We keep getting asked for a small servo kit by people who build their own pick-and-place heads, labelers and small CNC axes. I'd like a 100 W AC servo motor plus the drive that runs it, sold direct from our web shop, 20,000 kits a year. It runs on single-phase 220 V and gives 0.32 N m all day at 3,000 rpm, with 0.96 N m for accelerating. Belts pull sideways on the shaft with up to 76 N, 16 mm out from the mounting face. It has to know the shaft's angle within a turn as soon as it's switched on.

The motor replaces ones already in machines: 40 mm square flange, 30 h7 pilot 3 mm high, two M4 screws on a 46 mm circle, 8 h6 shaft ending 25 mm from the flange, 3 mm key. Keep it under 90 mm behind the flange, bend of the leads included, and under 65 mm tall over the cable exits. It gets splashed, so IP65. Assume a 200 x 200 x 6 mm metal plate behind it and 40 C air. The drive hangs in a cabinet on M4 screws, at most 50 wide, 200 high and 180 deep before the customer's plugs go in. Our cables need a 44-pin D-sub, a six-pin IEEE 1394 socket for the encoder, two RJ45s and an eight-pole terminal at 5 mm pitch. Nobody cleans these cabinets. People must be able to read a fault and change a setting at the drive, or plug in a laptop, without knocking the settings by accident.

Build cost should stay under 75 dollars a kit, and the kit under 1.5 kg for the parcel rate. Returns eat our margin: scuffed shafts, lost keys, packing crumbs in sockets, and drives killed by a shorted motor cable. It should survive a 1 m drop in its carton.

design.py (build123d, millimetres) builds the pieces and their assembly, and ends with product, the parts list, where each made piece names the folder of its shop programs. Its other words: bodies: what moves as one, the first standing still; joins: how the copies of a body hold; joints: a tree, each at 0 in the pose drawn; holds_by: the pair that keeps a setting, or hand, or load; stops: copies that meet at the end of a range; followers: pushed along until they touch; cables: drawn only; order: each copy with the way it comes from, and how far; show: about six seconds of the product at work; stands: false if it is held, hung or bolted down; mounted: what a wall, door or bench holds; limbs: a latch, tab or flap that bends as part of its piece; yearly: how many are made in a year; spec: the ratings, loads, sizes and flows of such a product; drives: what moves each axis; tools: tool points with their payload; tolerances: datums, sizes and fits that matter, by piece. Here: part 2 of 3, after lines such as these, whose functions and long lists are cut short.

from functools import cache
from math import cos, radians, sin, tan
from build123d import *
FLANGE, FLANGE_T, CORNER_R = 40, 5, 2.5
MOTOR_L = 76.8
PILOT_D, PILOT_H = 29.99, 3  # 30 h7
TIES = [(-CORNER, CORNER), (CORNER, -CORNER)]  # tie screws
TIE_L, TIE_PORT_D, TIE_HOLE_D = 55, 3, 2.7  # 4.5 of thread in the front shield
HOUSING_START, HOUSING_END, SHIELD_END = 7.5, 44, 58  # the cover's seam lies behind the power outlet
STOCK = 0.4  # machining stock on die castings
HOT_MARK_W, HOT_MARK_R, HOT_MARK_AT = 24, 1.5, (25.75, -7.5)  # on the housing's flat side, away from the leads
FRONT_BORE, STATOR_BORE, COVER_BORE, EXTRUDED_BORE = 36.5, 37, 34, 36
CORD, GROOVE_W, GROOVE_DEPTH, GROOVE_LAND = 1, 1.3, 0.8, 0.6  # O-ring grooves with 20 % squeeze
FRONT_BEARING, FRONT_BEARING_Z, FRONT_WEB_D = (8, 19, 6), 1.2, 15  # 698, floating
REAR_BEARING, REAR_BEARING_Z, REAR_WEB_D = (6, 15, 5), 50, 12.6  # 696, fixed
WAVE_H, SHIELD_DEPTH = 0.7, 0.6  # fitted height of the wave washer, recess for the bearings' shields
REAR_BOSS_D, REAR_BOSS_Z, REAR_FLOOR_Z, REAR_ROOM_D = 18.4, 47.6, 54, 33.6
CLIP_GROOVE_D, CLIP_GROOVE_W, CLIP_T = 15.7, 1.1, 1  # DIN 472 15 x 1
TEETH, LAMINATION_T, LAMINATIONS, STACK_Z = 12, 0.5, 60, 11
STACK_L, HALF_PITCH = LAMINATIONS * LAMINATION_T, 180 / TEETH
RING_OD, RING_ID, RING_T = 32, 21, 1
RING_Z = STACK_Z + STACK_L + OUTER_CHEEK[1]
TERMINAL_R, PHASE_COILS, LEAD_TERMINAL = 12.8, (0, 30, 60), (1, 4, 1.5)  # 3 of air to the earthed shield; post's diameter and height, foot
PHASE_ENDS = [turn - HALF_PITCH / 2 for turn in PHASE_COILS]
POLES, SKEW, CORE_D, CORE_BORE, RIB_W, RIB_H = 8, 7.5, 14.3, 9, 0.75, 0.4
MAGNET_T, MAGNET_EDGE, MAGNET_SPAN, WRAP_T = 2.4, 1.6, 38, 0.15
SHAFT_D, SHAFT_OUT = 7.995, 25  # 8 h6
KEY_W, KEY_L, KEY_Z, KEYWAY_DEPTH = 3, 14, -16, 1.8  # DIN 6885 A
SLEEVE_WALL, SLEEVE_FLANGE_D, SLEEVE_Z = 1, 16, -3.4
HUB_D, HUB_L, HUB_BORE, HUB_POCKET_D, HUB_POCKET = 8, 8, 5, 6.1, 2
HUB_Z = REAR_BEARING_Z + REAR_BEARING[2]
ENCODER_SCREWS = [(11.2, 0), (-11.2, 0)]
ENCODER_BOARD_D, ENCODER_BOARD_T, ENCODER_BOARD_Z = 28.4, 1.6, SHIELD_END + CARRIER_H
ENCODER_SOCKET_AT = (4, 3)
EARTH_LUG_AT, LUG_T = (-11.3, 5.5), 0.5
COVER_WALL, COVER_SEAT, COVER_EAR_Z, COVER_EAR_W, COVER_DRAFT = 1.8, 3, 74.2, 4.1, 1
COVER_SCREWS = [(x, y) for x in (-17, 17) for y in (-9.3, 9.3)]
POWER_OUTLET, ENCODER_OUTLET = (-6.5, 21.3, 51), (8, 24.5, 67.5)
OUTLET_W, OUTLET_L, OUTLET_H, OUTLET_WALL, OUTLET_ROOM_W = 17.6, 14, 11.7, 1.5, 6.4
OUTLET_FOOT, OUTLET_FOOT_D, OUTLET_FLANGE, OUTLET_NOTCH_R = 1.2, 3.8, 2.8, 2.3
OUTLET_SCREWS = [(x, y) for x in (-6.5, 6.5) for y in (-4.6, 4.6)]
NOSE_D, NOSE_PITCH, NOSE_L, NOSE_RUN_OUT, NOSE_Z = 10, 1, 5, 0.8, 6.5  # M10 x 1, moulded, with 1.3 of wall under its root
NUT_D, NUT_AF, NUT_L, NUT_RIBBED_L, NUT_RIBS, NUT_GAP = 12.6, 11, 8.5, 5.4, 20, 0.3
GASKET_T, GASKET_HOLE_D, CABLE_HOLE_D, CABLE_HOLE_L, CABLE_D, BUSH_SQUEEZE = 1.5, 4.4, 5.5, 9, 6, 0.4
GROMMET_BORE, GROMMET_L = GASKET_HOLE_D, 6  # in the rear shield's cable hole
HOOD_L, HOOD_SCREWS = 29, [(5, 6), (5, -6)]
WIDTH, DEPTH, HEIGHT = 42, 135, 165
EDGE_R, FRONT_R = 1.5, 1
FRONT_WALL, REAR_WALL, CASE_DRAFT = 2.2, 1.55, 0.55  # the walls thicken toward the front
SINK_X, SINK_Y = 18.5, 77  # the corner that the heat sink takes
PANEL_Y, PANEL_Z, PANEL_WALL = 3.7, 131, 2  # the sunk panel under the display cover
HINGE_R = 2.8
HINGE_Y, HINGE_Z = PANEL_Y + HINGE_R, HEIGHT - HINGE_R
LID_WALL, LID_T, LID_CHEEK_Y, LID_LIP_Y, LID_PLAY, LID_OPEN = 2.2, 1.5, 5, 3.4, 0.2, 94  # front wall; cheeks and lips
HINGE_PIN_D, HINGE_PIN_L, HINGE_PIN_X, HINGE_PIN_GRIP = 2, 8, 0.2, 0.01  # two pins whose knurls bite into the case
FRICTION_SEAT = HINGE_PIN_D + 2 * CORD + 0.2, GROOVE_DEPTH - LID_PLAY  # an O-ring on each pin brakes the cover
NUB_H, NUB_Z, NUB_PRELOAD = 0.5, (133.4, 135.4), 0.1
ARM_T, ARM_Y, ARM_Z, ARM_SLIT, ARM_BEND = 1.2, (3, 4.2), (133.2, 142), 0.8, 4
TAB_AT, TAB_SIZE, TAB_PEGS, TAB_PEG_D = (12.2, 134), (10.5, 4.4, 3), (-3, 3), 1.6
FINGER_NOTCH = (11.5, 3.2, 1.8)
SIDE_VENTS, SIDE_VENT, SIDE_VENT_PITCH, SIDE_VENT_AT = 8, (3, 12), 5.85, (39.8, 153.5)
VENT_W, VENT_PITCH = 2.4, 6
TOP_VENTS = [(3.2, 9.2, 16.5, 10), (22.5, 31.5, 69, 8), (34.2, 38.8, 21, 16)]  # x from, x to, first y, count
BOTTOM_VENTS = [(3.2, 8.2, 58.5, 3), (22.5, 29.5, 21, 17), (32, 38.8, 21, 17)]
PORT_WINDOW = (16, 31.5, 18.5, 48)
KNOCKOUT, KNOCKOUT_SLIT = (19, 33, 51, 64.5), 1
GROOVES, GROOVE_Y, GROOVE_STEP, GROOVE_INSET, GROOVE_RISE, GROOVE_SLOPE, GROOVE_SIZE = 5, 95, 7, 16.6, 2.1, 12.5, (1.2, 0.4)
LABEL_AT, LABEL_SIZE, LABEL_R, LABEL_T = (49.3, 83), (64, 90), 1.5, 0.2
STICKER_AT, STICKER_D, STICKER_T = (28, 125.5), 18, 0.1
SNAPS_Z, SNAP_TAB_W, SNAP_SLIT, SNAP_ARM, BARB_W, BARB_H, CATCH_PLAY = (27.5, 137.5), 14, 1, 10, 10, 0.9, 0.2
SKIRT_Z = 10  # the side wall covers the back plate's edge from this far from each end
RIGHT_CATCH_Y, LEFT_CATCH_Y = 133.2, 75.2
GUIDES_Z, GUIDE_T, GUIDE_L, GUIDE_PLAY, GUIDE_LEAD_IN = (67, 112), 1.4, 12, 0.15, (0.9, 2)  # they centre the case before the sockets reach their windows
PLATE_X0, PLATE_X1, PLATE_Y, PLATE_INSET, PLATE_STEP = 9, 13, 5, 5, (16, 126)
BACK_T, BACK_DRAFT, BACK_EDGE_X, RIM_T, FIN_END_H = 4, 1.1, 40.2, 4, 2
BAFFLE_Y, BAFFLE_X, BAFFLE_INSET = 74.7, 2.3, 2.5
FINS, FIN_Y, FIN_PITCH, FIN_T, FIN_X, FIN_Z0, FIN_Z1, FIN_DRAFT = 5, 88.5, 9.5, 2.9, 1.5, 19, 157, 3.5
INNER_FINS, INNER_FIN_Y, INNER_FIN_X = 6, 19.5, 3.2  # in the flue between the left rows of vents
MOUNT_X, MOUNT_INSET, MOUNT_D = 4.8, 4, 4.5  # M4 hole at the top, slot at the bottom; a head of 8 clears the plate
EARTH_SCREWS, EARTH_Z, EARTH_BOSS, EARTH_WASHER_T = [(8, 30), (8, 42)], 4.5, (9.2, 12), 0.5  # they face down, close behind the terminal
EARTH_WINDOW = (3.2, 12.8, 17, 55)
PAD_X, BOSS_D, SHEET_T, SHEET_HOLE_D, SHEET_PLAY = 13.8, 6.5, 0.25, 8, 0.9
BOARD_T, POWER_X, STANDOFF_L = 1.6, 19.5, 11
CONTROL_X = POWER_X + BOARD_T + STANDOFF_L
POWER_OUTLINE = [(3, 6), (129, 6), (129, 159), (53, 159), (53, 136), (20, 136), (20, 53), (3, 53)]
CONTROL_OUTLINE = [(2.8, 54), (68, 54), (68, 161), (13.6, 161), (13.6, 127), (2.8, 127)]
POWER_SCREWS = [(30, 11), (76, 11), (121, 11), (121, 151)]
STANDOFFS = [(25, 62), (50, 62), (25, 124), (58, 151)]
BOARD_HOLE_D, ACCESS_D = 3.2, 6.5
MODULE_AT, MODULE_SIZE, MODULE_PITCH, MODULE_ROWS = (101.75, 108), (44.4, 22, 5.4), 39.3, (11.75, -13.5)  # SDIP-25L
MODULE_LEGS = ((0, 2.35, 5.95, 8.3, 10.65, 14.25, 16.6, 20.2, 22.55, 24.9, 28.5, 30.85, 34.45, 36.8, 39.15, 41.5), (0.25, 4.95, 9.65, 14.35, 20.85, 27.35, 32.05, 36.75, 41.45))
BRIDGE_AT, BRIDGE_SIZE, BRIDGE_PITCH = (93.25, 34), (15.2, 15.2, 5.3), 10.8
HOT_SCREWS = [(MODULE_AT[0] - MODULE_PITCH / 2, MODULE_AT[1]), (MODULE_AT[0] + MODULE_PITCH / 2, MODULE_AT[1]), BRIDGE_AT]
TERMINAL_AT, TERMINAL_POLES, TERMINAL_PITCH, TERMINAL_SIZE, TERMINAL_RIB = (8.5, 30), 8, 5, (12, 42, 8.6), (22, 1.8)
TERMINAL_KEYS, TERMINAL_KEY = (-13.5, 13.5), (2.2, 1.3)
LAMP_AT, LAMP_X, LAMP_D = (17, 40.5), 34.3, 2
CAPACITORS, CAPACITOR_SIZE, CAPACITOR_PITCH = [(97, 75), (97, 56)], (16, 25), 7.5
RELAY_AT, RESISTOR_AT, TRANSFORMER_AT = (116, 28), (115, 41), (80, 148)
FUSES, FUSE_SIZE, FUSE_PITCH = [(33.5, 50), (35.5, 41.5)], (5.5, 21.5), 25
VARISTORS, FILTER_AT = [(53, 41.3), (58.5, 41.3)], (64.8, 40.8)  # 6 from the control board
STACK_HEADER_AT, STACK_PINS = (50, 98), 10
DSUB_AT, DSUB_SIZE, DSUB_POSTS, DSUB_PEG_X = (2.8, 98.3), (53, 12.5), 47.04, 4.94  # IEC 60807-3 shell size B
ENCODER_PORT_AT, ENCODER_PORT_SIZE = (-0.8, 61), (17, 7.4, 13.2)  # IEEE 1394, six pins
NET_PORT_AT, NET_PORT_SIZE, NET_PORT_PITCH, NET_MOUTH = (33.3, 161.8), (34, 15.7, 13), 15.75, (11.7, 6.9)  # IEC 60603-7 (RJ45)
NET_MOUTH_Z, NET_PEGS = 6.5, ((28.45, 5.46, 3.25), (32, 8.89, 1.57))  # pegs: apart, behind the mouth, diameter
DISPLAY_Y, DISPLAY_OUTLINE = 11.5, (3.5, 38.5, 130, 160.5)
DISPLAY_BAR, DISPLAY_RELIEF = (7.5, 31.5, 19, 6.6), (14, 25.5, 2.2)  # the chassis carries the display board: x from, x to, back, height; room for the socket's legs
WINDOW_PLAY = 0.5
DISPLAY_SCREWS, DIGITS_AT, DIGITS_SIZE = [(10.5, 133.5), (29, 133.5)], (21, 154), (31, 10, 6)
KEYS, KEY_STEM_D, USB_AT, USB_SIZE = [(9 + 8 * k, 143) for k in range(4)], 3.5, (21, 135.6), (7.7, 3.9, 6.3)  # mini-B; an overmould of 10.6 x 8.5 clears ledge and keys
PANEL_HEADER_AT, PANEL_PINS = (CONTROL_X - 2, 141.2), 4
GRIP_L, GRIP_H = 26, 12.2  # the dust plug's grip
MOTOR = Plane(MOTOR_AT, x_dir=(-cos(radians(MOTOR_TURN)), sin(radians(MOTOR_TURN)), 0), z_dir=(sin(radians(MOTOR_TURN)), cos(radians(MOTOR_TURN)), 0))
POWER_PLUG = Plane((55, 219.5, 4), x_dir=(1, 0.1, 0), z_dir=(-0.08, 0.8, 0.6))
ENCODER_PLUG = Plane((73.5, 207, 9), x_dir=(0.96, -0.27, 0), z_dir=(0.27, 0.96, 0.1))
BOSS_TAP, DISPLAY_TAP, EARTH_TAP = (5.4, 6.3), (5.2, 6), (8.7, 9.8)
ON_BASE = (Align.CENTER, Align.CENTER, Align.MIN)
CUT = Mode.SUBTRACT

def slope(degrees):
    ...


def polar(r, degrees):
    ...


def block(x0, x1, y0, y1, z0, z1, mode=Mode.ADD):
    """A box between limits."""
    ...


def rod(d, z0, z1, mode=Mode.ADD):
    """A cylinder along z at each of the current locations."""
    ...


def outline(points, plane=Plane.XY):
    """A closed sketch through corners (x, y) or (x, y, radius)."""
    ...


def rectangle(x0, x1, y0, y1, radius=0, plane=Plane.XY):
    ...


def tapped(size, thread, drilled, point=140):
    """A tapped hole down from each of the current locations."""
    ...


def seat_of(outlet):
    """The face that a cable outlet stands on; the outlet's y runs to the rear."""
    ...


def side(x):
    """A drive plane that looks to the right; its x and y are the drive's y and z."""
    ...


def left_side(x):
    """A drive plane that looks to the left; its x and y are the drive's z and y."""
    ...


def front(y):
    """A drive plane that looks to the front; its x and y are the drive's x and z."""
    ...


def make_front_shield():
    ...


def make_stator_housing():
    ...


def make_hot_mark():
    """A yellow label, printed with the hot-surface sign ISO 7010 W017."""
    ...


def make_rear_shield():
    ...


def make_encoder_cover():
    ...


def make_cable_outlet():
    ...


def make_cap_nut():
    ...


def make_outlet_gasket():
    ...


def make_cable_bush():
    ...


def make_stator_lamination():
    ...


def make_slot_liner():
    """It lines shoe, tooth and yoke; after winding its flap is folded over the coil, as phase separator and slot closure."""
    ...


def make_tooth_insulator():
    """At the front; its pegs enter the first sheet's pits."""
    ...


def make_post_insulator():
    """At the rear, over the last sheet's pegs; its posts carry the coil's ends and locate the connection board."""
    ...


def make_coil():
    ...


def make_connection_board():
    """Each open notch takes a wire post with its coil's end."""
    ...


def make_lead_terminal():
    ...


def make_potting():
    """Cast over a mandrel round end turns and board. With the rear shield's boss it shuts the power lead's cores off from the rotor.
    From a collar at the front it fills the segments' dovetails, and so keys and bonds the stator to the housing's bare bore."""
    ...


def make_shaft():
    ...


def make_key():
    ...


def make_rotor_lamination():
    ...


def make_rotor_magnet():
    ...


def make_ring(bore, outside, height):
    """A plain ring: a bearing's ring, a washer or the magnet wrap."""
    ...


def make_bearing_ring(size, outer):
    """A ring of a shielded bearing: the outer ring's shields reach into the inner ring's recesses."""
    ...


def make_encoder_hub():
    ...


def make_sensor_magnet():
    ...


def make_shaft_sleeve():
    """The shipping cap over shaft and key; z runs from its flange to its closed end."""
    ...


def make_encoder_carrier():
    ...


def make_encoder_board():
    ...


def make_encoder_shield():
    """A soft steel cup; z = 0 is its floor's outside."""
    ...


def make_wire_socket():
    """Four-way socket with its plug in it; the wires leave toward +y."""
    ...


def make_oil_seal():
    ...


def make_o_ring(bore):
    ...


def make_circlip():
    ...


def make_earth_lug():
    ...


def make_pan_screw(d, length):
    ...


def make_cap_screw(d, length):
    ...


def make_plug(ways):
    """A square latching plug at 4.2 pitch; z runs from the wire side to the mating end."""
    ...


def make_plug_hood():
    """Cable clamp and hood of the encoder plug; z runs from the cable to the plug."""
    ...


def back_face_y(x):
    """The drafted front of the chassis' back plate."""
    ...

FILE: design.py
@cache
def case_room():
    """The inside of the case, open to the rear."""
    rear, wall = DEPTH + 5, REAR_WALL - (5 + BACK_T) * slope(CASE_DRAFT)
    with BuildPart() as room:
        extrude(rectangle(wall, WIDTH - wall, wall, HEIGHT - wall, 1.6, front(rear)), rear - FRONT_WALL, taper=CASE_DRAFT)
        step = PANEL_Z - FRONT_WALL
        extrude(outline([(0, step), (PANEL_Y + PANEL_WALL, step + 0.1), (PANEL_Y + PANEL_WALL, HEIGHT), (0, HEIGHT)], side(0)), WIDTH, mode=CUT)
        boss = HINGE_PIN_X + HINGE_PIN_L + 1
        for x in (0, WIDTH - boss):  # bosses for the hinge pins
            block(x, x + boss, 0, HINGE_Y + HINGE_R, HEIGHT - 2 * HINGE_R, HEIGHT, CUT)
        for x in (0, WIDTH - 3.2):  # backing behind the notches for the cover's ears
            block(x, x + 3.2, 0, HINGE_Y + HINGE_R + 1.7, HEIGHT - 10, HEIGHT, CUT)
    return room.part


@cache
def case_rear():
    """What the case leaves open for the heat sink and the back plate."""
    with BuildPart() as rear:
        block(0, SINK_X, SINK_Y, DEPTH, 0, HEIGHT)
        for z in (0, HEIGHT - SKIRT_Z):
            extrude(outline([(SINK_X, back_face_y(SINK_X)), (WIDTH, back_face_y(WIDTH)), (WIDTH, DEPTH), (SINK_X, DEPTH)], Plane.XY.offset(z)), SKIRT_Z)
    return rear.part


def cheek_corners(play):
    """The display cover's side, as (y, z), with its ear round the hinge."""
    r = HINGE_R + play
    return [(-play, PANEL_Z + LID_PLAY - play), (LID_CHEEK_Y, PANEL_Z + LID_PLAY - play), (LID_CHEEK_Y, HINGE_Z - 2 * r), (HINGE_Y + r, HINGE_Z - 0.6 * r, r - 0.1),
            (HINGE_Y + r, HEIGHT + play, r - 0.1) if not play else (HINGE_Y + r, HEIGHT + play), (-play, HEIGHT + play)]


def groove_corners(k):
    """One of the side's chevron grooves, as (y, z)."""
    y, inset, half = GROOVE_Y + k * GROOVE_STEP, GROOVE_INSET - k * GROOVE_RISE, GROOVE_SIZE[0] / 2
    rise, skew = slope(GROOVE_SLOPE), half / cos(radians(GROOVE_SLOPE))
    low_end = y - (inset - 2.5) / rise
    high_end = max(low_end, 63) if k == 0 else low_end  # the first stops short of the vents
    low = lambda at, off: (at, inset - (y - at) * rise + off)
    high = lambda at, off: (at, HEIGHT - low(at, off)[1])
    return [low(low_end, -skew), low(y + half, -skew), high(y + half, -skew), high(high_end, -skew), high(high_end, skew), high(y - half, skew), low(y - half, skew), low(low_end, skew)]


def both_sides(points):
    """Corners (x, y) at the drive's left side, and their twins at the right."""
    return [points, [(WIDTH - x, y) for x, y in points]]


def guide(edge, way, reach, at, upright):
    """A rib on the front wall that meets an edge of the chassis' plate, with a lead-in. Across is x, or z if it is upright."""
    near, tip, (wide, long) = edge + way * GUIDE_PLAY, FRONT_WALL + GUIDE_L, GUIDE_LEAD_IN
    across, along = sorted((near, edge + way * reach)), (at - GUIDE_T / 2, at + GUIDE_T / 2)
    lead_in = [(near, tip - long), (near + way * wide, tip), (near, tip)]
    with BuildPart() as rib:
        extrude(rectangle(*((*across, *along) if upright else (*along, *across)), 0, Plane((0, FRONT_WALL, 0), x_dir=(0, 0, 1), z_dir=(0, 1, 0))), GUIDE_L, taper=CASE_DRAFT)
        extrude(outline(lead_in, left_side(at) if upright else Plane.XY.offset(at)), GUIDE_T, both=True, mode=CUT)
    return rib.part


def finger_notch():
    width, height, depth = FINGER_NOTCH
    left, right, low = TAB_AT[0] - width / 2, TAB_AT[0] + width / 2, PANEL_Z - height
    with BuildPart() as notch:
        extrude(outline([(0, low), (depth, PANEL_Z), (0, PANEL_Z)], side(left)), width)
        extrude(outline([(left, low, height - 0.2), (right, low, height - 0.2), (right, PANEL_Z), (left, PANEL_Z)], front(depth)), depth, mode=Mode.INTERSECT)
    return notch.part


def make_case():
    board_face = POWER_X + BOARD_T
    with BuildPart() as case:
        extrude(rectangle(0, WIDTH, 0, HEIGHT, EDGE_R, front(DEPTH)), DEPTH)
        fillet(case.edges().group_by(Axis.Y)[0], FRONT_R)
        # the sunk panel, and the notches and pin holes for the display cover
        extrude(outline([(-1, PANEL_Z), (PANEL_Y, PANEL_Z), (PANEL_Y, HEIGHT, HINGE_R), (HINGE_Y + 1, HEIGHT), (HINGE_Y + 1, HEIGHT + 1), (-1, HEIGHT + 1)], side(0)), WIDTH, mode=CUT)
        notch = LID_T + LID_PLAY
        for x in (0, WIDTH - notch):
            extrude(outline(cheek_corners(LID_PLAY), side(x)), notch, mode=CUT)
        with Locations(side(0)), Locations((HINGE_Y, HINGE_Z)):
            rod(HINGE_PIN_D - HINGE_PIN_GRIP, 0, HINGE_PIN_X + HINGE_PIN_L, CUT)
            rod(HINGE_PIN_D - HINGE_PIN_GRIP, WIDTH - HINGE_PIN_X - HINGE_PIN_L, WIDTH, CUT)
            rod(FRICTION_SEAT[0], 0, notch + FRICTION_SEAT[1], CUT)
            rod(FRICTION_SEAT[0], WIDTH - notch - FRICTION_SEAT[1], WIDTH, CUT)
        add(finger_notch(), mode=CUT)
        add(case_room(), mode=CUT)
        add(case_rear(), mode=CUT)
        # the cover's spring arms, each in a pocket at the panel's edge
        (y0, y1), (z0, z1), inside, back = ARM_Y, ARM_Z, notch + ARM_T, PANEL_Y + PANEL_WALL
        pocket = [(notch, PANEL_Y), (inside + ARM_SLIT, PANEL_Y), (inside + ARM_SLIT, back), (inside, back), (inside, LID_CHEEK_Y), (notch, LID_CHEEK_Y)]
        arm = [(notch + 0.35, y0), (inside, y0), (inside, y1), (notch, y1), (notch, y0 + 0.6)]
        for room, section in zip(both_sides(pocket), both_sides(arm)):
            extrude(outline(room, Plane.XY.offset(z0 - ARM_SLIT)), z1 - z0 + ARM_SLIT, mode=CUT)
            extrude(outline(section, Plane.XY.offset(z0)), z1 - z0 + 2)
        # catches for the chassis
        for z in SNAPS_Z:
            block(WIDTH - 3, WIDTH, RIGHT_CATCH_Y - 2.2, RIGHT_CATCH_Y + CATCH_PLAY, z - BARB_W / 2 - 0.4, z + BARB_W / 2 + 0.4, CUT)
            block(0, 3, LEFT_CATCH_Y - 2.2, LEFT_CATCH_Y + CATCH_PLAY, z - BARB_W / 2 - 0.4, z + BARB_W / 2 + 0.4, CUT)
            for edge in (z - SNAP_TAB_W / 2 - SNAP_SLIT, z + SNAP_TAB_W / 2):
                block(WIDTH - 3, WIDTH, DEPTH - SNAP_ARM, DEPTH, edge, edge + SNAP_SLIT, CUT)
        # inside: guides for both faces and both edges of the chassis' plate
        for z in GUIDES_Z:
            add([guide(PLATE_X0, -1, 7, z, False), guide(PLATE_X1, 1, 4, z, False)])
        add([guide(edge, way, 3.4, PLATE_X1 - GUIDE_T, True) for edge, way in ((PLATE_INSET, -1), (PLATE_STEP[1], 1))])
        # front windows
        with BuildSketch(front(PANEL_Y + PANEL_WALL)):
            with Locations(DIGITS_AT):
                Rectangle(DIGITS_SIZE[0] + 2 * WINDOW_PLAY, DIGITS_SIZE[1] + 2 * WINDOW_PLAY)
            with Locations(*KEYS):
                Circle(KEY_STEM_D / 2 + WINDOW_PLAY)
            with Locations(USB_AT):
                Rectangle(USB_SIZE[0] + 2 * WINDOW_PLAY, USB_SIZE[1] + 2 * WINDOW_PLAY)
        extrude(amount=PANEL_WALL, mode=CUT)
        with BuildSketch(front(FRONT_WALL)):
            with Locations((CONTROL_X - DSUB_SIZE[1] / 2, DSUB_AT[1])):
                Rectangle(DSUB_SIZE[1] - 0.5, DSUB_SIZE[0] + 1)
            with Locations((CONTROL_X - ENCODER_PORT_SIZE[2] / 2, ENCODER_PORT_AT[1])):
                Rectangle(ENCODER_PORT_SIZE[2] + 2, ENCODER_PORT_SIZE[1] + 1.2)
                Rectangle(ENCODER_PORT_SIZE[2] + 7, 5.2)  # for the plug's latches
            with Locations((board_face + TERMINAL_SIZE[2] / 2, TERMINAL_AT[1])):
                Rectangle(TERMINAL_SIZE[2] + 1, TERMINAL_SIZE[1] + 1)
            with Locations((board_face + TERMINAL_SIZE[2], TERMINAL_AT[1])):
                Rectangle(2 * TERMINAL_RIB[1] + 0.8, TERMINAL_RIB[0] + 1)
            with Locations(*[(board_face, TERMINAL_AT[1] + z) for z in TERMINAL_KEYS]):
                Rectangle(2 * (TERMINAL_KEY[1] + WINDOW_PLAY), TERMINAL_KEY[0] + 2 * WINDOW_PLAY)
            with Locations((LAMP_X, LAMP_AT[1])):
                Circle(LAMP_D / 2 + 0.4)
        extrude(amount=FRONT_WALL, mode=CUT)
        # top and bottom
        for z, rows in ((HEIGHT - 3, TOP_VENTS), (0, BOTTOM_VENTS)):
            with BuildSketch(Plane.XY.offset(z)):
                for x0, x1, y, count in rows:
                    with Locations((x0, y - VENT_W / 2)), GridLocations(0, VENT_PITCH, 1, count, align=Align.MIN):
                        Rectangle(x1 - x0, VENT_W, align=Align.MIN)
            extrude(amount=3, mode=CUT)
        block(*PORT_WINDOW, HEIGHT - 3, HEIGHT, CUT)
        block(*EARTH_WINDOW, 0, 3, CUT)
        x0, x1, y0, y1 = KNOCKOUT
        block(x0, x1, y0, y1, HEIGHT - 0.3, HEIGHT, CUT)
        for x in (x0, x1 - KNOCKOUT_SLIT):
            block(x, x + KNOCKOUT_SLIT, y0, y1, HEIGHT - 3, HEIGHT, CUT)
        # right side
        with BuildSketch(side(WIDTH)):
            with Locations(SIDE_VENT_AT), GridLocations(SIDE_VENT_PITCH, 0, SIDE_VENTS, 1):
                Rectangle(*SIDE_VENT)
        extrude(amount=-3, mode=CUT)
        for k in range(GROOVES):
            extrude(outline(groove_corners(k), side(WIDTH)), -GROOVE_SIZE[1], mode=CUT)
        with BuildSketch(side(WIDTH)):
            with Locations(LABEL_AT):
                RectangleRounded(LABEL_SIZE[0] + 1, LABEL_SIZE[1] + 1, LABEL_R + 0.5)
        extrude(amount=-LABEL_T, mode=CUT)
    return case.part


def make_display_cover():
    bottom = PANEL_Z + LID_PLAY
    with BuildPart() as cover:
        extrude(outline(cheek_corners(0), side(0)), WIDTH)
        fillet(cover.edges().group_by(Axis.Y)[0].filter_by(lambda e: e.center().Z > bottom + 1), FRONT_R)
        room = [(LID_WALL, bottom), (10, bottom), (10, HEIGHT), (LID_LIP_Y, HEIGHT), (LID_LIP_Y, HEIGHT - LID_T), (LID_WALL, HEIGHT - LID_T)]
        extrude(outline(room, side(LID_T)), WIDTH - 2 * LID_T, mode=CUT)
        block(2 * LID_T, WIDTH - 2 * LID_T, LID_WALL, PANEL_Y - LID_PLAY, bottom, bottom + LID_T)  # a sill stiffens the free edge
        root = ARM_Y[1] - LID_PLAY - NUB_PRELOAD
        for nub in both_sides([(LID_T, root), (LID_T + NUB_H, root + NUB_H), (LID_T + NUB_H, root + NUB_H + 0.1), (LID_T, LID_CHEEK_Y)]):
            extrude(outline(nub, Plane.XY.offset(NUB_Z[0])), NUB_Z[1] - NUB_Z[0])
        with Locations(side(0)), Locations((HINGE_Y, HINGE_Z)):
            rod(HINGE_PIN_D + 0.2, 0, WIDTH, CUT)
        with Locations(front(LID_WALL)), Locations(*[(TAB_AT[0] + x, TAB_AT[1]) for x in TAB_PEGS]):
            rod(TAB_PEG_D + 0.1, 0, LID_WALL, CUT)
    return cover.part


def make_hinge_pin():
    with BuildPart() as pin:
        rod(HINGE_PIN_D, 0, HINGE_PIN_L)
        chamfer(pin.edges().filter_by(GeomType.CIRCLE), 0.2)
    return pin.part


def make_pull_tab():
    width, height, proud = TAB_SIZE
    with BuildPart() as tab:
        extrude(rectangle(-width / 2, width / 2, -height / 2, height / 2, 0.9), proud, taper=4)
        fillet(tab.edges().group_by(Axis.Z)[-1], 0.5)
        with Locations(*[(x, 0) for x in TAB_PEGS]):
            rod(TAB_PEG_D, -LID_WALL + 0.2, 0)
    return tab.part


def make_dust_plug():
    """x runs along the two sockets, y across them; z = 0 is their face."""
    flank = [(5, 1.2), (5, 2.5), (1.5, 7.5, 5), (2.2, GRIP_H, 0.5)]
    web = [(2.8, 1.2), (1.2, 7.5, 5), (1.9, GRIP_H - 0.2)]
    both = lambda half: half + [(-p[0], *p[1:]) for p in half[::-1]]
    with BuildPart() as plug:
        extrude(rectangle(-GRIP_L / 2 - 1.2, GRIP_L / 2 + 1.2, -5.6, 5.6, 1), 1.2)
        extrude(outline(both(web), side(0)), GRIP_L / 2, both=True)
        for x in (-13, -10.4, -7.8, 6.3, 8.9, 11.5):
            extrude(outline(both(flank), side(x)), 1.5)
        block(-GRIP_L / 2, GRIP_L / 2, -1.9, 1.9, GRIP_H - 1.5, GRIP_H)
        with GridLocations(NET_PORT_PITCH, 0, 2, 1):
            block(-NET_MOUTH[0] / 2 - 0.1, NET_MOUTH[0] / 2 + 0.1, -NET_MOUTH[1] / 2 - 0.1, NET_MOUTH[1] / 2 + 0.1, -5, 0)
    return plug.part


def make_rating_label():
    with BuildPart() as label:
        extrude(rectangle(-LABEL_SIZE[0] / 2, LABEL_SIZE[0] / 2, -LABEL_SIZE[1] / 2, LABEL_SIZE[1] / 2, LABEL_R), LABEL_T)
    return label.part


def make_seal_sticker():
    with BuildPart() as sticker:
        rod(STICKER_D, 0, STICKER_T)
    return sticker.part


def hot_pads(more=0):
    """The pads under power module and rectifier, as (y from, y to, z from, z to)."""
    return [(y - size[0] / 2 - more, y + size[0] / 2 + more, z - size[1] / 2 - more, z + size[1] / 2 + more) for (y, z), size in ((MODULE_AT, MODULE_SIZE), (BRIDGE_AT, BRIDGE_SIZE))]


@cache
def chassis_casting():
    rear, (step_y, step_z) = DEPTH - 2, PLATE_STEP
    low = [(rear, 0), (SINK_Y + 0.2, 0), (SINK_Y + 0.2, BAFFLE_INSET), (BAFFLE_Y - 4, BAFFLE_INSET), (BAFFLE_Y - 8, PLATE_INSET)]
    plate = low + [(PLATE_Y, PLATE_INSET, 1.5), (PLATE_Y, step_z, 1.5), (step_y, step_z, 1.5), (step_y, HEIGHT - PLATE_INSET, 3)] + [(y, HEIGHT - z) for y, z in low[::-1]]
    lean = lambda x: abs(x - PLATE_X1) * slope(BACK_DRAFT)
    with BuildPart() as casting:
        # back plate, drafted from the parting at the main plate's inner face
        extrude(outline([(0, back_face_y(0)), (PLATE_X1, back_face_y(PLATE_X1)), (WIDTH, back_face_y(WIDTH)), (WIDTH, DEPTH), (0, DEPTH)]), HEIGHT)
        ends = [(0, lean(0), EDGE_R), (PLATE_X1, 0), (WIDTH, lean(WIDTH), EDGE_R), (WIDTH, SKIRT_Z - 0.3), (BACK_EDGE_X, SKIRT_Z - 0.2)]
        extrude(outline(ends + [(p[0], HEIGHT - p[1], *p[2:]) for p in ends[::-1]], front(DEPTH)), BACK_T + 1, mode=Mode.INTERSECT)
        extrude(outline([(p[1], p[0], *p[2:]) for p in plate], left_side(PLATE_X1)), PLATE_X1 - PLATE_X0, taper=2.5)
        # the fins' ends stand out along the top edge
        for y in (FIN_Y + k * FIN_PITCH for k in range(FINS + 1)):
            gap = y - FIN_PITCH + FIN_T / 2, min(y - FIN_T / 2, DEPTH - BACK_T)
            extrude(rectangle(*gap, HEIGHT - FIN_END_H, HEIGHT + 2, 0.8, side(PLATE_X0)), PLATE_X1 - PLATE_X0, taper=FIN_DRAFT, mode=CUT)
        # rims that close the case's top and bottom, the baffle that closes its left wall, and the fins
        for z in (0, HEIGHT - RIM_T):
            extrude(rectangle(SINK_Y + 0.2, rear, z, z + RIM_T, 0, side(PLATE_X1)), SINK_X - 0.2 - PLATE_X1, taper=FIN_DRAFT)
        extrude(rectangle(BAFFLE_INSET + 0.2, HEIGHT - BAFFLE_INSET - 0.2, BAFFLE_Y - 1.6, BAFFLE_Y + 1.6, 0, left_side(PLATE_X0)), PLATE_X0 - BAFFLE_X, taper=FIN_DRAFT)
        for count, first, tip in ((FINS, FIN_Y, FIN_X), (INNER_FINS, INNER_FIN_Y, INNER_FIN_X)):
            for y in (first + k * FIN_PITCH for k in range(count)):
                extrude(rectangle(FIN_Z0, FIN_Z1, y - FIN_T / 2, y + FIN_T / 2, 0.8, left_side(PLATE_X0)), PLATE_X0 - tip, taper=FIN_DRAFT)
        # barbs for the case
        for z in SNAPS_Z:
            for x, way, catch in ((BACK_EDGE_X, 1, RIGHT_CATCH_Y), (BAFFLE_X, -1, LEFT_CATCH_Y)):
                barb = [(x - way * 0.2, catch - 1.65), (x, catch - 1.65), (x + way * BARB_H, catch - 0.4), (x + way * BARB_H, catch - 0.1), (x - way * 0.2, catch - 0.05)]
                extrude(outline(barb, Plane.XY.offset(z - BARB_W / 2)), BARB_W)
        with Locations(side(PLATE_X1)), Locations(*POWER_SCREWS, *STANDOFFS):
            Cone(BOSS_D / 2 + 0.3, BOSS_D / 2, POWER_X + STOCK - PLATE_X1, align=ON_BASE)
        for pad in hot_pads(0.5):
            extrude(rectangle(*pad, 1, side(PLATE_X1)), PAD_X + STOCK - PLATE_X1, taper=10)
        for _, y in EARTH_SCREWS:
            extrude(rectangle(EARTH_Z - 2 * STOCK, EARTH_Z + EARTH_BOSS[1], y - EARTH_BOSS[0] / 2, y + EARTH_BOSS[0] / 2, 0.8, left_side(PLATE_X1)), PLATE_X1 - INNER_FIN_X, taper=2)
        # the bar that carries the display board
        x0, x1, back, height = DISPLAY_BAR
        bar = rectangle(DISPLAY_Y - 2 * STOCK, back, DISPLAY_SCREWS[0][1] - height / 2, DISPLAY_SCREWS[0][1] + height / 2, 0.6, side(PLATE_X1))
        for end in (x0, x1):
            extrude(bar, end - PLATE_X1, taper=1.3)
        # mounting hole and slot
        with BuildSketch(front(DEPTH)):
            with Locations((MOUNT_X, HEIGHT - MOUNT_INSET)):
                Circle(MOUNT_D / 2 + 0.3)
            with Locations((MOUNT_X, 0)):
                SlotCenterToCenter(2 * MOUNT_INSET, MOUNT_D + 0.6, rotation=90)
        extrude(amount=BACK_T, taper=4, mode=CUT)
    return casting.part


def make_chassis():
    with BuildPart() as chassis:
        add(chassis_casting())
        for pad in hot_pads(1):
            block(PAD_X, POWER_X, *pad, CUT)
        with Locations(side(POWER_X)), Locations(*POWER_SCREWS, *STANDOFFS):
            rod(BOSS_D + 2, 0, 1, CUT)
            tapped(3, *BOSS_TAP)
        with Locations(side(PLATE_X0)), Locations(*HOT_SCREWS):
            rod(3, 0, PAD_X - PLATE_X0, CUT)
        block(0, SINK_X, *EARTH_WINDOW[2:], 0, EARTH_Z, CUT)
        with Locations(*[Plane((x, y, EARTH_Z), z_dir=(0, 0, -1)) for x, y in EARTH_SCREWS]):
            tapped(4, *EARTH_TAP)
        for x0, x1, depth in ((0, WIDTH, 0), DISPLAY_RELIEF):
            block(x0, x1, 0, DISPLAY_Y + depth, PLATE_STEP[1] + 2, HEIGHT, CUT)
        with Locations(front(DISPLAY_Y)), Locations(*DISPLAY_SCREWS):
            tapped(2.5, *DISPLAY_TAP)
    return chassis.part


def sheet_corners():
    ahead, behind, back, low, step, high = PLATE_Y + 4, DISPLAY_BAR[2] + 1, DEPTH - BACK_T - 1, PLATE_INSET + 0.5, GUIDES_Z[0] - 6, HEIGHT - PLATE_INSET - 0.5
    return [(ahead, low, 2), (back, low, 2), (back, high, 2), (behind, high, 2), (behind, step, 2), (ahead, step, 2)]


def make_insulating_sheet():
    with BuildPart() as sheet:
        extrude(outline(sheet_corners()), SHEET_T)
        with Locations(*POWER_SCREWS, *STANDOFFS):
            rod(SHEET_HOLE_D, 0, SHEET_T, CUT)
        for pad in hot_pads(SHEET_PLAY):
            extrude(rectangle(*pad, 1), SHEET_T, mode=CUT)
    return sheet.part


# ======================================================================================== boards and their large parts
def make_power_board():
    with BuildPart() as board:
        extrude(outline([(*p, 1) for p in POWER_OUTLINE]), BOARD_T)
        with Locations(*POWER_SCREWS, *STANDOFFS):
            rod(BOARD_HOLE_D, 0, BOARD_T, CUT)
        with Locations(*HOT_SCREWS):
            rod(ACCESS_D, 0, BOARD_T, CUT)
        with Locations(MODULE_AT), Locations(*[(MODULE_LEGS[0][-1] / 2 - x, MODULE_ROWS[1]) for x in MODULE_LEGS[1]]):
            rod(1.5, 0, BOARD_T, CUT)
    return board.part


def make_control_board():
    with BuildPart() as board:
        extrude(outline([(*p, 1) for p in CONTROL_OUTLINE]), BOARD_T)
        with Locations(*STANDOFFS):
            rod(BOARD_HOLE_D, 0, BOARD_T, CUT)
        # for the pegs of control port and network port
        with Locations((DSUB_AT[0] + DSUB_PEG_X, DSUB_AT[1])), GridLocations(0, DSUB_POSTS, 1, 2):
            rod(BOARD_HOLE_D, 0, BOARD_T, CUT)
        for span, back, d in NET_PEGS:
            with Locations((NET_PORT_AT[0], NET_PORT_AT[1] - back)), GridLocations(span, 0, 2, 1):
                rod(d, 0, BOARD_T, CUT)
    return board.part


def make_display_board():
    with BuildPart() as board:
        extrude(rectangle(*DISPLAY_OUTLINE, 1), BOARD_T)
        with Locations(*DISPLAY_SCREWS):
            rod(2.7, 0, BOARD_T, CUT)
    return board.part


def make_standoff():
    with BuildPart() as standoff:
        with BuildSketch():
            RegularPolygon(2.5, 6, major_radius=False)
        extrude(amount=STANDOFF_L)
        rod(3, -6, 0)
        rod(3, STANDOFF_L - 6, STANDOFF_L, CUT)
    return standoff.part


def make_power_module():
    """z = 0 is its cooling face; its legs reach up to the board."""
    length, width, thick = MODULE_SIZE
    with BuildPart() as module:
        extrude(rectangle(-length / 2, length / 2, -width / 2, width / 2, 1), thick)
        for y, legs, wide in zip(MODULE_ROWS, MODULE_LEGS, (0.6, 1)):
            with Locations(*[(MODULE_LEGS[0][-1] / 2 - x, 0) for x in legs]):
                block(-wide / 2, wide / 2, y - 0.25, y + 0.25, 2.5, POWER_X - PAD_X)
                block(-wide / 2, wide / 2, *sorted((y, 0.7 * y)), 2.5, 3)
        with GridLocations(MODULE_PITCH, 0, 2, 1):
            rod(3.4, 0, thick, CUT)
    return module.part


def make_rectifier():
    with BuildPart() as bridge:
        Box(*BRIDGE_SIZE, align=ON_BASE)
        with GridLocations(BRIDGE_PITCH, BRIDGE_PITCH, 2, 2):
            rod(0.8, BRIDGE_SIZE[2], POWER_X - PAD_X)
        rod(3.6, 0, BRIDGE_SIZE[2], CUT)
    return bridge.part

def make_bus_capacitor():
    """Lying on the board, with its leads bent down at the origin."""
    d, length = CAPACITOR_SIZE
    with BuildPart() as capacitor:
        with Locations(Plane((0, 0, d / 2), x_dir=(0, 1, 0), z_dir=(1, 0, 0))):
            rod(d, 3, 3 + length)
            fillet(capacitor.edges().filter_by(GeomType.CIRCLE), 1)
            with GridLocations(CAPACITOR_PITCH, 0, 2, 1):
                rod(0.8, 0, 3)
        with GridLocations(0, CAPACITOR_PITCH, 1, 2):
            block(-0.5, 0.5, -0.5, 0.5, 0, d / 2 + 0.5)
        block(6, length, -3, 3, 0, 1)  # bed of silicone
    return capacitor.part


def make_boxed_part(length, width, height):
    """A relay, film capacitor or cement resistor."""
    with BuildPart() as part:
        Box(length, width, height, align=ON_BASE)
        chamfer(part.edges().group_by(Axis.Z)[-1], 0.4)
    return part.part


def make_fuse():
    d, length = FUSE_SIZE
    with BuildPart() as fuse:
        with Locations(Plane((0, 0, d / 2), z_dir=(1, 0, 0))):
            rod(d - 0.5, -length / 2, length / 2)
            rod(0.65, -FUSE_PITCH / 2, FUSE_PITCH / 2)
            for z in (-length / 2, length / 2 - 5):
                rod(d, z, z + 5)
        with GridLocations(FUSE_PITCH, 0, 2, 1):
            rod(0.8, 0, d / 2 + 0.4)
            Cone(1.1, 0.4, 0.8, align=ON_BASE)  # solder
    return fuse.part


def make_varistor():
    with BuildPart() as varistor:
        with Locations(Plane((0, 0, 7.5), z_dir=(1, 0, 0))):
            rod(11.5, -2.2, 2.2)
        fillet(varistor.edges().filter_by(GeomType.CIRCLE), 1.5)
        with Locations((1.1, -3.75), (-1.1, 3.75)):
            rod(0.8, 0, 6)
            Cone(1.1, 0.4, 0.8, align=ON_BASE)  # solder
    return varistor.part


def make_transformer():
    with BuildPart() as transformer:
        block(-9.5, 9.5, -9.5, 9.5, 0, 3)  # former
        block(-8.2, 8.2, -10, 10, 5.5, 11.5)  # core
        extrude(rectangle(-7, 7, 2, 15, 2.5, side(-5.5)), 11)  # windings
    return transformer.part


def make_terminal_header():
    depth, length, height = TERMINAL_SIZE
    with BuildPart() as header:
        block(2 - depth, 2, -length / 2, length / 2, 0, height)
        block(2 - depth, -3, -TERMINAL_RIB[0] / 2, TERMINAL_RIB[0] / 2, height, height + TERMINAL_RIB[1])
        for y in TERMINAL_KEYS:
            block(2 - depth, 6 - depth, y - TERMINAL_KEY[0] / 2, y + TERMINAL_KEY[0] / 2, -TERMINAL_KEY[1], 0)
        block(2 - depth, -2, 1 - length / 2, length / 2 - 1, 1, height - 1.2, CUT)
        with GridLocations(0, TERMINAL_PITCH, 1, TERMINAL_POLES):
            block(4 - depth, -2, -0.5, 0.5, 3.6, 4.6)
    return header.part


def make_charge_lamp():
    """A 2 mm lamp on a right-angle spacer that reaches over the terminal."""
    height, reach = LAMP_X - POWER_X - BOARD_T, LAMP_AT[0]
    with BuildPart() as lamp:
        block(-2, 2, -1.7, 1.7, 0, height + 1.7)
        with Locations(Plane((0, 0, height), z_dir=(-1, 0, 0))):
            rod(3.2, 0, reach - FRONT_WALL - 1)
            rod(LAMP_D, 0, reach - 0.4)
    return lamp.part


def make_pin_header(pins, pitch, base, reach):
    with BuildPart() as header:
        Box(2 * pitch, pins * pitch, base, align=ON_BASE)
        with GridLocations(pitch, pitch, 2, pins):
            Box(pitch / 4, pitch / 4, base + reach, align=ON_BASE)
    return header.part


def make_pin_socket(pins, pitch, height):
    with BuildPart() as socket:
        Box(2 * pitch, pins * pitch, height, align=ON_BASE)
        with GridLocations(pitch, pitch, 2, pins):
            Box(pitch / 4 + 0.3, pitch / 4 + 0.3, height - 1.5, align=ON_BASE, mode=CUT)
    return socket.part


def dee(inset):
    """The D of the control port, as (y, z)."""
    long, short, low, high = 19.7 - inset, 18.3 - inset, DSUB_SIZE[1] / 2 - 3.95 + inset, DSUB_SIZE[1] / 2 + 3.95 - inset
    return [(y, z, 2.4 - inset) for y, z in ((-short, low), (short, low), (long, high), (-long, high))]


def make_dsub_shell():
    length, height = DSUB_SIZE
    with BuildPart() as shell:
        extrude(rectangle(-length / 2, length / 2, 0, height, 1, side(-0.4)), 0.4)
        extrude(outline(dee(0), side(-6.4)), 6)
        extrude(outline(dee(0.5), side(-6.4)), 6.4, mode=CUT)
        with Locations(side(0)), Locations((0, height / 2)), GridLocations(DSUB_POSTS, 0, 2, 1):
            rod(3.1, -1, 0, CUT)
    return shell.part


def make_dsub_insert():
    length, height = DSUB_SIZE
    with BuildPart() as insert:
        block(0, 9.5, -length / 2, length / 2, 0, height)
        extrude(outline(dee(0.5), side(-6.5)), 6.5)
        with Locations(side(-6.5)), Locations((0, height / 2)):
            for row, shift, count in ((1.98, 0.57, 15), (0, -0.57, 15), (-1.98, 0.57, 14)):
                with Locations((shift if count == 15 else shift - 1.14, row)), GridLocations(2.29, 0, count, 1):
                    rod(1.1, 0, 4, CUT)
            with GridLocations(DSUB_POSTS, 0, 2, 1):
                rod(2.84, 6.5, 12.5, CUT)
    return insert.part


def make_jack_post():
    with BuildPart() as post:
        with BuildSketch():
            RegularPolygon(2.375, 6, major_radius=False)
        extrude(amount=4.8)
        rod(4.7, 4.8, 5.8)
        rod(2.84, -4.8, 0)
        rod(2.3, 1.5, 5.8, CUT)
    return post.part


def firewire(inset):
    """The encoder port's mouth, as (y, z)."""
    half, top = ENCODER_PORT_SIZE[1] / 2 - inset, ENCODER_PORT_SIZE[2] - inset
    return [(-half + 2.2, inset), (half - 2.2, inset), (half, inset + 2.8), (half, top, 1.2 - inset), (-half, top, 1.2 - inset), (-half, inset + 2.8)]


def make_encoder_port_shell():
    with BuildPart() as shell:
        extrude(outline(firewire(0), side(0)), ENCODER_PORT_SIZE[0])
        extrude(outline(firewire(0.6), side(0)), ENCODER_PORT_SIZE[0], mode=CUT)
    return shell.part


def make_encoder_port_insert():
    with BuildPart() as insert:
        extrude(outline(firewire(0.6), side(0.6)), ENCODER_PORT_SIZE[0] - 0.6)
        extrude(outline(firewire(0.9), side(0.6)), 8, mode=CUT)
        block(1.5, 9, -0.8, 0.8, 3.4, 10.4)
        block(ENCODER_PORT_SIZE[0], ENCODER_PORT_SIZE[0] + 0.8, -2.8, 2.8, 0, 10.4)  # the contacts' legs
    return insert.part


def make_network_port():
    """Two RJ45 sockets side by side; their mouths lie at y = 0."""
    length, depth, height = NET_PORT_SIZE
    with BuildPart() as port:
        block(-length / 2, length / 2, 0, depth, 0, height)
        with GridLocations(NET_PORT_PITCH, 0, 2, 1):
            block(-NET_MOUTH[0] / 2, NET_MOUTH[0] / 2, 0, 12, NET_MOUTH_Z - NET_MOUTH[1] / 2, NET_MOUTH_Z + NET_MOUTH[1] / 2, CUT)
            block(-2, 2, 0, 12, NET_MOUTH_Z, height - 1, CUT)
    return port.part


def make_digits():
    with BuildPart() as digits:
        Box(*DIGITS_SIZE, align=ON_BASE)
        with BuildSketch(Plane.XY.offset(DIGITS_SIZE[2])):
            with GridLocations(DIGITS_SIZE[0] / 5, 0, 5, 1):
                with GridLocations(0, 3, 1, 3):
                    Rectangle(2.4, 0.6)
                with GridLocations(3.3, 3, 2, 2):
                    Rectangle(0.6, 2.3)
        extrude(amount=-0.2, mode=CUT)
    return digits.part


def make_key_switch():
    with BuildPart() as switch:
        Box(6, 6, 3.5, align=ON_BASE)
        rod(KEY_STEM_D, 3.5, 7)
    return switch.part


def make_usb_socket():
    width, height, depth = USB_SIZE
    with BuildPart() as socket:
        for inset, mode, z in ((0, Mode.ADD, 0), (0.4, CUT, 1)):
            x, y = width / 2 - inset, height / 2 - inset
            extrude(outline([(-x + 0.6, -y), (x - 0.6, -y), (x, 0), (x, y), (-x, y), (-x, 0)], Plane.XY.offset(z)), depth - z, mode=mode)
        block(-2.5, 2.5, 0, 0.9, 1, depth - 1)
    return socket.part


# ======================================================================================== places
def in_motor(x=0, y=0, z=0, turn=0, flip=False):
    """A place in the motor; flipped, the piece's z points to the front."""
    return MOTOR.location * Pos(x, y, z) * Rot(0, 0, turn) * Rot(180 * flip, 0, 0)


def on_outlet(outlet, x=0, y=0, z=0):
    return MOTOR.location * seat_of(outlet).location * Pos(x, y, z)


def on_nose(outlet, out):
    return on_outlet(outlet, 0, -OUTLET_L / 2 - out, NOSE_Z) * Rot(90, 0, 0)


def on_power(at):
    return side(POWER_X + BOARD_T).location * Pos(at)


def under_control(at):
    return side(CONTROL_X).location * Pos(at) * Rot(180, 0, 0)


def on_display(at):
    return front(DISPLAY_Y - BOARD_T).location * Pos(at)


OUTLETS = (POWER_OUTLET, ENCODER_OUTLET)
TOOTH_TURNS = [k * 360 / TEETH for k in range(TEETH)]
ROW_TURNS = (90 + SKEW / 2, 90 - SKEW / 2)  # the front and rear packs of the rotor, with their keys upward
RING_MIDDLE = GROOVE_LAND + GROOVE_W / 2
LUG_TURN = 55

if __name__ == "__main__":
    stator_lamination, rotor_lamination, rotor_magnet = make_stator_lamination(), make_rotor_lamination(), make_rotor_magnet()
    slot_liner, tooth_insulator, post_insulator, coil = make_slot_liner(), make_tooth_insulator(), make_post_insulator(), make_coil()
    cable_outlet, cap_nut, outlet_gasket, cable_bush = make_cable_outlet(), make_cap_nut(), make_outlet_gasket(), make_cable_bush()
    m2x5, m2x6, m3x6, m3x10 = make_pan_screw(2, 5), make_pan_screw(2, 6), make_pan_screw(3, 6), make_pan_screw(3, 10)
    assembly = Compound(children=[
        Location() * make_chassis(),  # Chassis-1
        Location() * make_case(),  # Case-1
        Location() * make_display_cover(),  # Display cover-1
        *[side(x).location * Pos(HINGE_Y, HINGE_Z) * make_hinge_pin() for x in (HINGE_PIN_X, WIDTH - HINGE_PIN_X - HINGE_PIN_L)],  # Hinge pin
        *[side(x).location * Pos(HINGE_Y, HINGE_Z) * make_o_ring(HINGE_PIN_D) for x in (LID_T + GROOVE_DEPTH / 2, WIDTH - LID_T - GROOVE_DEPTH / 2)],  # Friction ring
        front(0).location * Pos(TAB_AT) * make_pull_tab(),  # Pull tab-1
        Pos(CONTROL_X - NET_MOUTH_Z, *NET_PORT_AT) * Rot(0, 0, 90) * make_dust_plug(),  # Dust plug-1
        side(WIDTH - LABEL_T).location * Pos(LABEL_AT) * make_rating_label(),  # Rating label-1
        Pos(*STICKER_AT, HEIGHT) * make_seal_sticker(),  # Seal sticker-1
        side(PLATE_X1).location * make_insulating_sheet(),  # Insulating sheet-1
        *[Pos(*at, EARTH_Z - EARTH_WASHER_T) * make_ring(4.3, 8, EARTH_WASHER_T) for at in EARTH_SCREWS],  # Earth washer
        *[Pos(*at, EARTH_Z - EARTH_WASHER_T) * Rot(180, 0, 0) * make_pan_screw(4, 8) for at in EARTH_SCREWS],  # Earth screw
        side(POWER_X).location * make_power_board(),  # Power board-1
        side(PAD_X).location * Pos(MODULE_AT) * make_power_module(),  # Power module-1
        side(PAD_X).location * Pos(BRIDGE_AT) * make_rectifier(),  # Rectifier-1
        *[side(PAD_X + size[2]).location * Pos(at) * m3x10 for at, size in zip(HOT_SCREWS, (MODULE_SIZE, MODULE_SIZE, BRIDGE_SIZE))],  # Module screw
        on_power(TERMINAL_AT) * make_terminal_header(),  # Terminal header-1
        on_power(LAMP_AT) * make_charge_lamp(),  # Charge lamp-1
        *[on_power(at) * make_bus_capacitor() for at in CAPACITORS],  # Bus capacitor
        on_power(RELAY_AT) * make_boxed_part(20.4, 7, 15.2),  # Relay-1
        on_power(RESISTOR_AT) * make_boxed_part(20, 6.4, 6.4),  # Inrush resistor-1
        *[on_power(at) * make_fuse() for at in FUSES],  # Fuse
        on_power(FILTER_AT) * make_boxed_part(6, 13, 12),  # Filter capacitor-1
        *[on_power(at) * make_varistor() for at in VARISTORS],  # Varistor
        on_power(TRANSFORMER_AT) * make_transformer(),  # Transformer-1
        on_power(STACK_HEADER_AT) * make_pin_header(STACK_PINS, 2.54, 2.5, 6),  # Stack header-1
        *[on_power(at) * make_standoff() for at in STANDOFFS],  # Standoff
        *[on_power(at) * m3x6 for at in POWER_SCREWS],  # Board screw
        side(CONTROL_X).location * make_control_board(),  # Control board-1
        *[side(CONTROL_X + BOARD_T).location * Pos(at) * m3x6 for at in STANDOFFS],  # Board screw
        on_power(STACK_HEADER_AT) * Pos(0, 0, 2.5) * make_pin_socket(STACK_PINS, 2.54, STANDOFF_L - 2.5),  # Stack socket-1
        under_control(DSUB_AT) * make_dsub_shell(),  # Control port shell-1
        under_control(DSUB_AT) * make_dsub_insert(),  # Control port-1
        *[front(DSUB_AT[0] - 0.4).location * Pos(CONTROL_X - DSUB_SIZE[1] / 2, DSUB_AT[1] + way * DSUB_POSTS / 2) * make_jack_post() for way in (1, -1)],  # Jack post
        under_control(ENCODER_PORT_AT) * make_encoder_port_shell(),  # Encoder port shell-1
        under_control(ENCODER_PORT_AT) * make_encoder_port_insert(),  # Encoder port-1
        under_control(NET_PORT_AT) * make_network_port(),  # Network port-1
        front(CONTROL_OUTLINE[3][0]).location * Pos(PANEL_HEADER_AT) * Rot(180, 0, 0) * make_pin_socket(PANEL_PINS, 2, 6.3),  # Panel socket-1
        front(DISPLAY_Y).location * make_display_board(),  # Display board-1
        front(DISPLAY_Y).location * Pos(PANEL_HEADER_AT) * Rot(180, 0, 0) * make_pin_header(PANEL_PINS, 2, CONTROL_OUTLINE[3][0] - DISPLAY_Y, 3.6),  # Panel header-1
        on_display(DIGITS_AT) * make_digits(),  # Digits-1
        *[on_display(at) * make_key_switch() for at in KEYS],  # Key switch
        on_display(USB_AT) * make_usb_socket(),  # USB socket-1
        *[on_display(at) * make_pan_screw(2.5, 6) for at in DISPLAY_SCREWS],  # Display screw

        in_motor() * make_front_shield(),  # Front shield-1
        in_motor() * make_stator_housing(),  # Stator housing-1
        in_motor() * left_side(-FLANGE / 2).location * Pos(HOT_MARK_AT) * make_hot_mark(),  # Hot mark-1
        in_motor() * make_rear_shield(),  # Rear shield-1
        in_motor() * make_encoder_cover(),  # Encoder cover-1
        *[in_motor(x, y, SHIELD_END) * make_cap_screw(2.5, TIE_L) for x, y in TIES],  # Tie screw
        *[in_motor(x, y, COVER_EAR_Z) * make_cap_screw(2, 20) for x, y in COVER_SCREWS],  # Cover screw
        in_motor(z=HOUSING_START + RING_MIDDLE) * make_o_ring(FRONT_BORE - 2 * CORD),  # Front O-ring-1
        in_motor(z=HOUSING_END - RING_MIDDLE) * make_o_ring(STATOR_BORE - 2 * CORD),  # Rear O-ring-1
        in_motor(z=SHIELD_END + RING_MIDDLE) * make_o_ring(COVER_BORE - 2 * CORD),  # Cover O-ring-1
        in_motor(z=-PILOT_H) * make_oil_seal(),  # Oil seal-1
        in_motor(z=FRONT_BEARING_Z - WAVE_H) * make_ring(15.4, 18.7, WAVE_H + 0.1),  # Wave washer-1
        in_motor(z=FRONT_BEARING_Z) * make_bearing_ring(FRONT_BEARING, True),  # Front bearing outer-1
        in_motor(z=FRONT_BEARING_Z) * make_bearing_ring(FRONT_BEARING, False),  # Front bearing inner-1
        in_motor(z=REAR_BEARING_Z) * make_bearing_ring(REAR_BEARING, True),  # Rear bearing outer-1
        in_motor(z=REAR_BEARING_Z) * make_bearing_ring(REAR_BEARING, False),  # Rear bearing inner-1
        in_motor(z=REAR_BEARING_Z - CLIP_T) * make_circlip(),  # Circlip-1
        *[in_motor(z=STACK_Z + k * LAMINATION_T, turn=turn) * stator_lamination for turn in TOOTH_TURNS for k in range(LAMINATIONS)],  # Stator lamination
        *[in_motor(z=STACK_Z + STACK_L / 2, turn=turn, flip=flip) * slot_liner for turn in TOOTH_TURNS for flip in (False, True)],  # Slot liner
        *[in_motor(z=STACK_Z, turn=turn, flip=True) * tooth_insulator for turn in TOOTH_TURNS],  # Tooth insulator
        *[in_motor(z=STACK_Z + STACK_L, turn=turn) * post_insulator for turn in TOOTH_TURNS],  # Post insulator
        *[in_motor(z=STACK_Z + STACK_L / 2, turn=turn) * coil for turn in TOOTH_TURNS],  # Coil
        in_motor(z=RING_Z) * make_connection_board(),  # Connection board-1
        *[in_motor(*polar(TERMINAL_R, turn), RING_Z + RING_T) * make_lead_terminal() for turn in PHASE_ENDS],  # Lead terminal
        in_motor() * make_potting(),  # Potting-1
        in_motor(*EARTH_LUG_AT, REAR_FLOOR_Z, LUG_TURN, True) * make_earth_lug(),  # Earth lug-1
        in_motor(*EARTH_LUG_AT, REAR_FLOOR_Z - LUG_T, flip=True) * make_pan_screw(2.5, 4),  # Lug screw-1
        in_motor() * make_shaft(),  # Shaft-1
        *[in_motor(z=STACK_Z + STACK_L / 2 + (2 * row - 1) * k * LAMINATION_T, turn=ROW_TURNS[row], flip=not row) * rotor_lamination for row in (0, 1) for k in range(LAMINATIONS // 2)],  # Rotor lamination
        *[in_motor(z=STACK_Z + row * STACK_L / 2, turn=k * 360 / POLES + ROW_TURNS[row]) * rotor_magnet for row in (0, 1) for k in range(POLES)],  # Rotor magnet
        in_motor(z=STACK_Z) * make_ring(CORE_D + 2 * MAGNET_T, CORE_D + 2 * (MAGNET_T + WRAP_T), STACK_L),  # Magnet wrap-1
        in_motor(0, SHAFT_D / 2 - KEYWAY_DEPTH, KEY_Z) * Rot(-90, 0, 90) * make_key(),  # Key-1
        in_motor(z=SLEEVE_Z, turn=180, flip=True) * make_shaft_sleeve(),  # Shaft sleeve-1
        in_motor(z=HUB_Z) * make_encoder_hub(),  # Encoder hub-1
        in_motor(z=HUB_Z + HUB_L - HUB_POCKET) * make_sensor_magnet(),  # Sensor magnet-1
        in_motor(z=SHIELD_END) * make_encoder_carrier(),  # Encoder carrier-1
        in_motor(z=ENCODER_BOARD_Z) * make_encoder_board(),  # Encoder board-1
        in_motor(*ENCODER_SOCKET_AT, ENCODER_BOARD_Z + ENCODER_BOARD_T) * make_wire_socket(),  # Wire socket-1
        *[in_motor(x, y, ENCODER_BOARD_Z + ENCODER_BOARD_T) * make_cap_screw(2, 14) for x, y in ENCODER_SCREWS],  # Encoder screw
        in_motor(z=MOTOR_L - COVER_WALL) * make_encoder_shield(),  # Encoder shield-1
        on_outlet(POWER_OUTLET, z=-GROMMET_L - 0.1) * make_ring(GROMMET_BORE, CABLE_HOLE_D + 0.1, GROMMET_L),  # Lead grommet-1
        *[on_outlet(outlet, z=(OUTLET_FOOT - GASKET_T) / 2) * outlet_gasket for outlet in OUTLETS],  # Outlet gasket
        *[on_outlet(outlet) * cable_outlet for outlet in OUTLETS],  # Cable outlet
        *[on_nose(outlet, NOSE_L) * cable_bush for outlet in OUTLETS],  # Cable bush
        *[on_nose(outlet, NUT_GAP) * cap_nut for outlet in OUTLETS],  # Cap nut
        *[on_outlet(POWER_OUTLET, x, y, OUTLET_FLANGE) * m2x5 for x, y in OUTLET_SCREWS],  # Outlet screw
        *[on_outlet(ENCODER_OUTLET, x, y, OUTLET_FLANGE) * make_pan_screw(2.2, 8) for x, y in OUTLET_SCREWS],  # Outlet tapping screw
        POWER_PLUG.location * make_plug(2),  # Power plug-1
        ENCODER_PLUG.location * make_plug_hood(),  # Plug hood-1
        ENCODER_PLUG.location * Pos(0, 0, HOOD_L - 14) * make_plug(3),  # Encoder plug-1
        *[ENCODER_PLUG.location * Pos(4, y, z) * Rot(0, 90, 0) * m2x6 for z, y in HOOD_SCREWS],  # Hood screw
    ])


# ======================================================================================== product
def copies(name, count, first=1):
    return [f"{name}-{k}" for k in range(first, first + count)]


def made(name, material, finish, **more):
    return {name: {"folder": name.lower().replace(" ", "_"), "material": material, "finish": finish, **more}}


def bought(name, what, finish=None, grams=None, material=None, **more):
    given = {"finish": finish, "grams": grams, "material": material}
    return {name: {"bought": what, **{word: value for word, value in given.items() if value}, **more}}


def thread(male, d, pitch, start, end):
    return {"male": male, "d": d, "pitch": pitch, "from": list(start), "to": list(end)}


def point(plane, *local):
    return [round(v, 3) for v in plane.from_local_coords(local)]


def way(plane, *local):
    return [round(v, 5) for v in (plane.from_local_coords(local) - plane.origin).normalized()]


def put(names, toward=None, travel=0, **more):
    return {"put": [names] if isinstance(names, str) else names, **({"from": list(toward), "travel": travel} if toward else {}), **more}


def cable(d, finish, *stations):
    """Stations are (plane, point, direction)."""
    return {"d": d, "finish": finish, "through": [["frame", point(plane, *at), way(plane, *heading)] for plane, at, heading in stations]}


FRONT, REAR, UP, DOWN = way(MOTOR, 0, 0, -1), way(MOTOR, 0, 0, 1), (0, 0, 1), (0, 0, -1)
LEFT, RIGHT, AHEAD, BEHIND = (-1, 0, 0), (1, 0, 0), (0, -1, 0), (0, 1, 0)
WORLD = Plane.XY
SEGMENTS = [copies("Stator lamination", LAMINATIONS, 1 + k * LAMINATIONS) for k in range(TEETH)]
ROTOR_PACKS = [copies("Rotor lamination", LAMINATIONS // 2, 1 + row * LAMINATIONS // 2) for row in (0, 1)]
ROTOR_SHEETS = ROTOR_PACKS[0] + ROTOR_PACKS[1]
MAGNETS, COILS, LINERS, TERMINALS = copies("Rotor magnet", 2 * POLES), copies("Coil", TEETH), copies("Slot liner", 2 * TEETH), copies("Lead terminal", 3)
FRONT_INSULATORS, REAR_INSULATORS = copies("Tooth insulator", TEETH), copies("Post insulator", TEETH)
